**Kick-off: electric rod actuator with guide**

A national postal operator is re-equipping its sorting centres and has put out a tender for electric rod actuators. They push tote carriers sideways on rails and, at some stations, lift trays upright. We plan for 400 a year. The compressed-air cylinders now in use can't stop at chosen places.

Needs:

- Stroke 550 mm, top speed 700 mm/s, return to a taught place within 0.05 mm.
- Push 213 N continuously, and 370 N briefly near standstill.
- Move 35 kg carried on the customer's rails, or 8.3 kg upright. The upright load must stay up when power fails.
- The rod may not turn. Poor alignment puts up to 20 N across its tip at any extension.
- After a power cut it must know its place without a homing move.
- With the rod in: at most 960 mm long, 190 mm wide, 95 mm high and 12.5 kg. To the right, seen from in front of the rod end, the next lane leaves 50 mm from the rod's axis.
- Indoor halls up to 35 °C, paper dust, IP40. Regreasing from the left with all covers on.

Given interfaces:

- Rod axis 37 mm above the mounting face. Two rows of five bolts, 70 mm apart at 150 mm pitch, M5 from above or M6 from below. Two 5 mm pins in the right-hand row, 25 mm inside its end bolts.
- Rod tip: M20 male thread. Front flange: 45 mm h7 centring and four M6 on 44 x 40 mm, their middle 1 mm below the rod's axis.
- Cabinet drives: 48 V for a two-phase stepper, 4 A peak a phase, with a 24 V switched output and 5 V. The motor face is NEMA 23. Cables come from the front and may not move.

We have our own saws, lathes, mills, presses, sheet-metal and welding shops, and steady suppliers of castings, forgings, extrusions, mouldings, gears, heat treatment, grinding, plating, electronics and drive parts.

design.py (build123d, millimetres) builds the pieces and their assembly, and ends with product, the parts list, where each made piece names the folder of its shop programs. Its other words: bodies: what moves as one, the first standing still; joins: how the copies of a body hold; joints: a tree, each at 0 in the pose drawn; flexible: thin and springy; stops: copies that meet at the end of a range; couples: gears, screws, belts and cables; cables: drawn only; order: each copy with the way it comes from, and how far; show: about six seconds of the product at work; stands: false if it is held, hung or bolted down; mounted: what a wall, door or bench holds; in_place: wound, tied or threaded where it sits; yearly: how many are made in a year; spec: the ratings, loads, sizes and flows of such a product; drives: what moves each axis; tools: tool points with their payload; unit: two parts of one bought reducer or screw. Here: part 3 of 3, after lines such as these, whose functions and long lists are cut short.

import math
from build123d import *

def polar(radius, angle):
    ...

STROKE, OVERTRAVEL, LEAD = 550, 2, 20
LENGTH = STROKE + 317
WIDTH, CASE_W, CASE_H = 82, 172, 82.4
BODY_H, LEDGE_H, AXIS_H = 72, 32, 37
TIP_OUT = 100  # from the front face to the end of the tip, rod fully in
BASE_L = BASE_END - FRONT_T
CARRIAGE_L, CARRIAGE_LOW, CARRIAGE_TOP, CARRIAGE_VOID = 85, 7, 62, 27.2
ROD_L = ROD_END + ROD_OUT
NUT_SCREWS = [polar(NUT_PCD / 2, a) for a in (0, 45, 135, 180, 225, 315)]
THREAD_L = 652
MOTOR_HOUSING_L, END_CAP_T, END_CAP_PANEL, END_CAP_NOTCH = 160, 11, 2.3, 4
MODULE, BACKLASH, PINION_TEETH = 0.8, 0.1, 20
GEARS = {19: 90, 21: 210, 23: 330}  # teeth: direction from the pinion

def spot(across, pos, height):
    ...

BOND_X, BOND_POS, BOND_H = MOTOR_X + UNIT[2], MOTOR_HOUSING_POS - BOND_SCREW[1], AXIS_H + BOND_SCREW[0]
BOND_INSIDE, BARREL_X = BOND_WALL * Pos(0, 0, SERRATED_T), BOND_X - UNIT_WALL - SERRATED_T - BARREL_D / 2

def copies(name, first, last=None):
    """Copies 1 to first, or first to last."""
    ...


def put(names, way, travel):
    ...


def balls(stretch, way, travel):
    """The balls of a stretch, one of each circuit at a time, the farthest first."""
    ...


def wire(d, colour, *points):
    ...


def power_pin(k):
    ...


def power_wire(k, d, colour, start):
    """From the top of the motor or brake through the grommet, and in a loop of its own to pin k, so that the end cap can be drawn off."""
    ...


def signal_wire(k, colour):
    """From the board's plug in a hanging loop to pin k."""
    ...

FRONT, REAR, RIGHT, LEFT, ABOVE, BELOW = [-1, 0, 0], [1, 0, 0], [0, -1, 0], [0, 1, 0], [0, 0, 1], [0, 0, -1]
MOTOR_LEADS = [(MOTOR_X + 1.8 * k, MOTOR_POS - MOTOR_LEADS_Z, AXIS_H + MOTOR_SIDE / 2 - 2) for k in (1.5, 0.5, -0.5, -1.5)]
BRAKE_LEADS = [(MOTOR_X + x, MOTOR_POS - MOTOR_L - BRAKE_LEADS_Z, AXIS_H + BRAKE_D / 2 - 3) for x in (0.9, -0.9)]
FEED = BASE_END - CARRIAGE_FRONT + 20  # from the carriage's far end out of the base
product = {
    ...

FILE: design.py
    "couples": [
        {"follows": "screw", "drive": "stroke", "ratio": 360 / LEAD, "between": ["Ball screw-1", "Ball nut-1"], "unit": True},
        {"follows": "motor", "drive": "screw", "ratio": 1, "between": ["Pulley-1", "Plain pulley-1"], "belt": "Belt-1"},
        *[{"follows": f"gear {teeth}", "drive": "motor", "ratio": -PINION_TEETH / teeth, "between": [f"Encoder gear {teeth}-1", "Encoder pinion-1"]} for teeth in GEARS],
    ],
    "drives": [{"joint": "stroke", "by": ["Motor stator-1", "Motor rotor-1"], "rated": 213, "peak": 370, "speed": 700, "brake": True}],
    # 35 kg is pushed on the machine's own guide, 8.3 kg is lifted upright; neither hangs across the tip
    "tools": [{"on": "Rod tip-1", "at": spot(0, -TIP_OUT, AXIS_H), "payload_kg": 35}],
    # The controller stands in its own cabinet; its stop circuit takes away the 48 V and the 24 V, so that the brake closes, and leaves the 5 V on.
    # 48 V, chopped to 2.8 A a phase (4 A peak): controller's stepper driver -> power socket 1, 2 (phase A) and 3, 4 (phase B) -> motor, 0.5 mm2
    #   The loop is closed on the encoder: the current follows the load and is halved at rest, so that motor and brake give off about 16 W in the mean,
    #   which leaves the encoder near 65 C in a room of 25 C. Its controller chip reports its own temperature, and the drive stops at 80 C.
    # 24 V, 0.33 A: controller's brake output -> power socket 5, 6 -> brake coil, 0.35 mm2
    # Frame earth: power socket 8 -> ring terminal on the motor housing, 0.5 mm2, green and yellow
    # 5 V, 0.1 A, and RS-485 A, B: controller's encoder input -> signal socket 1 to 4 -> board plug -> encoder board, 0.14 mm2
    "cables": [
        *[power_wire(k, 1.5, colour, start) for k, (colour, start) in enumerate(zip(("black", "green", "red", "blue"), MOTOR_LEADS))],
        *[power_wire(k, 1.3, "yellow", start) for k, start in enumerate(BRAKE_LEADS, 4)],
        wire(1.5, "#9acd32", ((BARREL_X, BOND_POS + 9, BOND_H), REAR), ((BARREL_X, BOND_POS + 16, BOND_H), REAR), ((BARREL_X, BOND_POS + 26, BOND_H - 10), BELOW),
             ((BARREL_X, BOND_POS + 26, power_pin(7)[2] + 10), BELOW), ((BARREL_X, BOND_POS + 16, power_pin(7)[2]), FRONT), (power_pin(7), FRONT)),
        *[signal_wire(k, colour) for k, colour in enumerate(("red", "black", "white", "blue"))],
    ],
    "order": [
        put("Base-1", ABOVE, 50),
        put(copies("Base raceway", 2), FRONT, BASE_L + 10),
        put(copies("Dowel", 2), REAR, 15),
        {"group": "slider", "steps": [
            put("Carriage-1", ABOVE, 70),
            put("Carriage raceway-1", RIGHT, 10),
            put("Carriage raceway-2", LEFT, 10),
            put(copies("Lip seal", 2), FRONT, CARRIAGE_L + 10),
            put(copies("Grease plug", 2), BELOW, 10),
            put("Grease nipple-1", RIGHT, 12),
            put("Grease nipple-2", LEFT, 12),
            {"group": "front return", "steps": [  # filled with its open side up, the balls in grease
                put("Return cap-1", FRONT, 20),
                *balls("front turn", REAR, 15),
                put(copies("Return guide", 2), REAR, 15),
            ]},
            put("@front return", FRONT, 20),
            put("Retaining plate-1", FRONT, 10),
            put(copies("Return cap screw", 2), FRONT, 25),
        ]},
        # The base stands on its front end. The carriage goes in with its tracks empty, and the balls are fed down tracks that are shut all round.
        put("@slider", REAR, FEED),
        *balls("return", REAR, FEED),
        *balls("loaded", REAR, FEED),
        {"group": "rear return", "steps": [
            put("Return cap-2", REAR, 20),
            *balls("rear turn", FRONT, 15),
            put(copies("Return guide", 3, 4), FRONT, 15),
        ]},
        put("@rear return", REAR, 60),
        put("Retaining plate-2", REAR, 50),
        put(copies("Return cap screw", 3, 4), REAR, 65),
        put(["Ball screw-1", "Ball nut-1"], REAR, THREAD_L + 50),
        put(copies("Nut screw", len(NUT_SCREWS)), REAR, 100),
        put("Screw support-1", FRONT, 40),
        put("Circlip-1", FRONT, 30),
        put("Rod-1", FRONT, ROD_L),
        {"group": "front", "steps": [
            put("Front housing-1", FRONT, 50),
            put("Rod bush-1", FRONT, 30),
            put("Wiper-1", FRONT, 12),
            put("Front ring-1", FRONT, 12),
            put(copies("Bumper", 2), REAR, 15),
        ]},
        put("@front", FRONT, 90),
        put(copies("Front screw", 4), FRONT, 80),
        put("Rod tip-1", FRONT, 25),
        {"group": "fixed end", "steps": [
            put("Bearing housing-1", REAR, 40),
            put(copies("Bumper", 3, 4), FRONT, 15),
            put(["Bearing inner ring-1", "Bearing outer ring-1"], REAR, 35),
            put(["Bearing inner ring-2", "Bearing outer ring-2"], REAR, 25),
        ]},
        put("@fixed end", REAR, 75),
        put("Spacer-1", REAR, 40),
        put("Lock nut-1", REAR, 35),
        put("Lock screw-1", ABOVE, 30),
        put("Bearing retainer-1", REAR, 40),
        put("Belt plate-1", REAR, 40),
        put(copies("Belt plate screw", 8), REAR, 50),  # the bearing housing's four are tightened with the carriage run back, which lines up the screw
        {"group": "motor unit", "steps": [
            put("Motor plate-1", FRONT, 20),
            put(["Motor end shields-1", "Motor stator-1", "Motor rotor-1"], FRONT, 45),
            put(copies("Motor screw", 4), FRONT, 140),
            put("Key-1", ABOVE, 35),
            put(["Brake-1", "Brake disc-1"], FRONT, 55),
            {"group": "encoder", "steps": [
                put("Encoder plate-1", FRONT, 15),
                *[put(f"Encoder gear {teeth}-1", FRONT, 25) for teeth in GEARS],
                *[put(f"Gear clip-{k}", spot(polar(1, angle)[0], 0, polar(1, angle)[1]), 30) for k, angle in enumerate(GEARS.values(), 1)],
                put(copies("Magnet", 3), FRONT, 10),
                put(copies("Standoff", 4), FRONT, 25),
                put("Grommet-1", FRONT, 10),
            ]},
            put("@encoder", FRONT, 25),
            put(copies("Brake screw", 3), FRONT, 65),
            put("Encoder pinion-1", FRONT, 20),
            put("Pinion screw-1", BELOW, 35),
            put("Magnet-4", FRONT, 10),
            put("Magnet shield-1", FRONT, 10),
            put(copies("Board spacer", 4), FRONT, 10),
            {"group": "board", "steps": [put("Encoder board-1", FRONT, 10), put("Board header-1", FRONT, 10)]},
            put("@board", FRONT, 10),
            put(copies("Board screw", 4), FRONT, 20),
            {"group": "housing", "steps": [
                put("Motor housing-1", FRONT, 20),
                put("Earth screw-1", RIGHT, 12),
                {"put": ["Earth washer-1"], "path": [spot(-10, 0, 0), spot(0, -45, 0)]},
                {"put": ["Earth terminal-1", "Earth sleeve-1"], "path": [spot(-10, 0, 0), spot(0, -45, 0)]},
                {"put": ["Earth nut-1"], "path": [spot(-10, 0, 0), spot(0, -45, 0)]},
            ]},
            put("@housing", FRONT, MOTOR_HOUSING_L),
            put(copies("Motor housing screw", 4), REAR, 45),
            put("Board plug-1", FRONT, 45),
            {"group": "cap", "steps": [
                put("End cap-1", FRONT, 15),
                put(["Power socket-1", "Power contacts-1"], FRONT, 30),
                put(["Signal socket-1", "Signal contacts-1"], FRONT, 30),
            ]},
            put("@cap", FRONT, 20),
            put(copies("End cap screw", 4), FRONT, 30),
            put("Pulley-1", REAR, 25),
            put("Pulley screw-3", LEFT, 45),
            put("Pulley screw-4", ABOVE, 45),
        ]},
        {"put": ["@motor unit"], "path": [spot(0, -30, 0), spot(-100, 0, 0)]},
        put(copies("Washer", 4), REAR, 25),
        put(copies("Tension screw", 4), REAR, 40),
        {"put": ["Belt-1"], "in_place": "wound"},  # hung slack over the motor's pulley, with the motor unit slid in
        put("Plain pulley-1", REAR, 25),
        put("Pulley screw-1", RIGHT, 45),
        put("Pulley screw-2", ABOVE, 50),  # then the motor unit is pulled outward, and its four screws are tightened
        put("Belt cover-1", REAR, 30),
        put(copies("Belt cover screw", 4), REAR, 40),
        put("Cover-1", ABOVE, 60),
        put(copies("Cover screw", 2), RIGHT, 20),
        put("Cover screw-3", LEFT, 20),
        put("Port plug-1", LEFT, 20),
    ],
    "show": [{"move": {"stroke": STROKE}, "seconds": 1.6}, {"move": {"stroke": 200}, "seconds": 1.1}, {"move": {"stroke": 400}, "seconds": 0.8},
             {"move": {"stroke": 420}, "seconds": 0.9, "steady": True}, {"move": {"stroke": 0}, "seconds": 1.6}],
    "stands": False,
    "mounted": ["Base-1"],
    "spec": {"size": [LENGTH, CASE_W, CASE_H], "grams": 11200, "volts": 48, "ip": 40, "mates": [["Rod tip-1", "M20"], ["Motor plate-1", "NEMA 23"]],
             "loads": [{"on": "Rod tip-1", "newtons": 213, "way": REAR, "at": spot(0, -TIP_OUT, AXIS_H)}]},
}
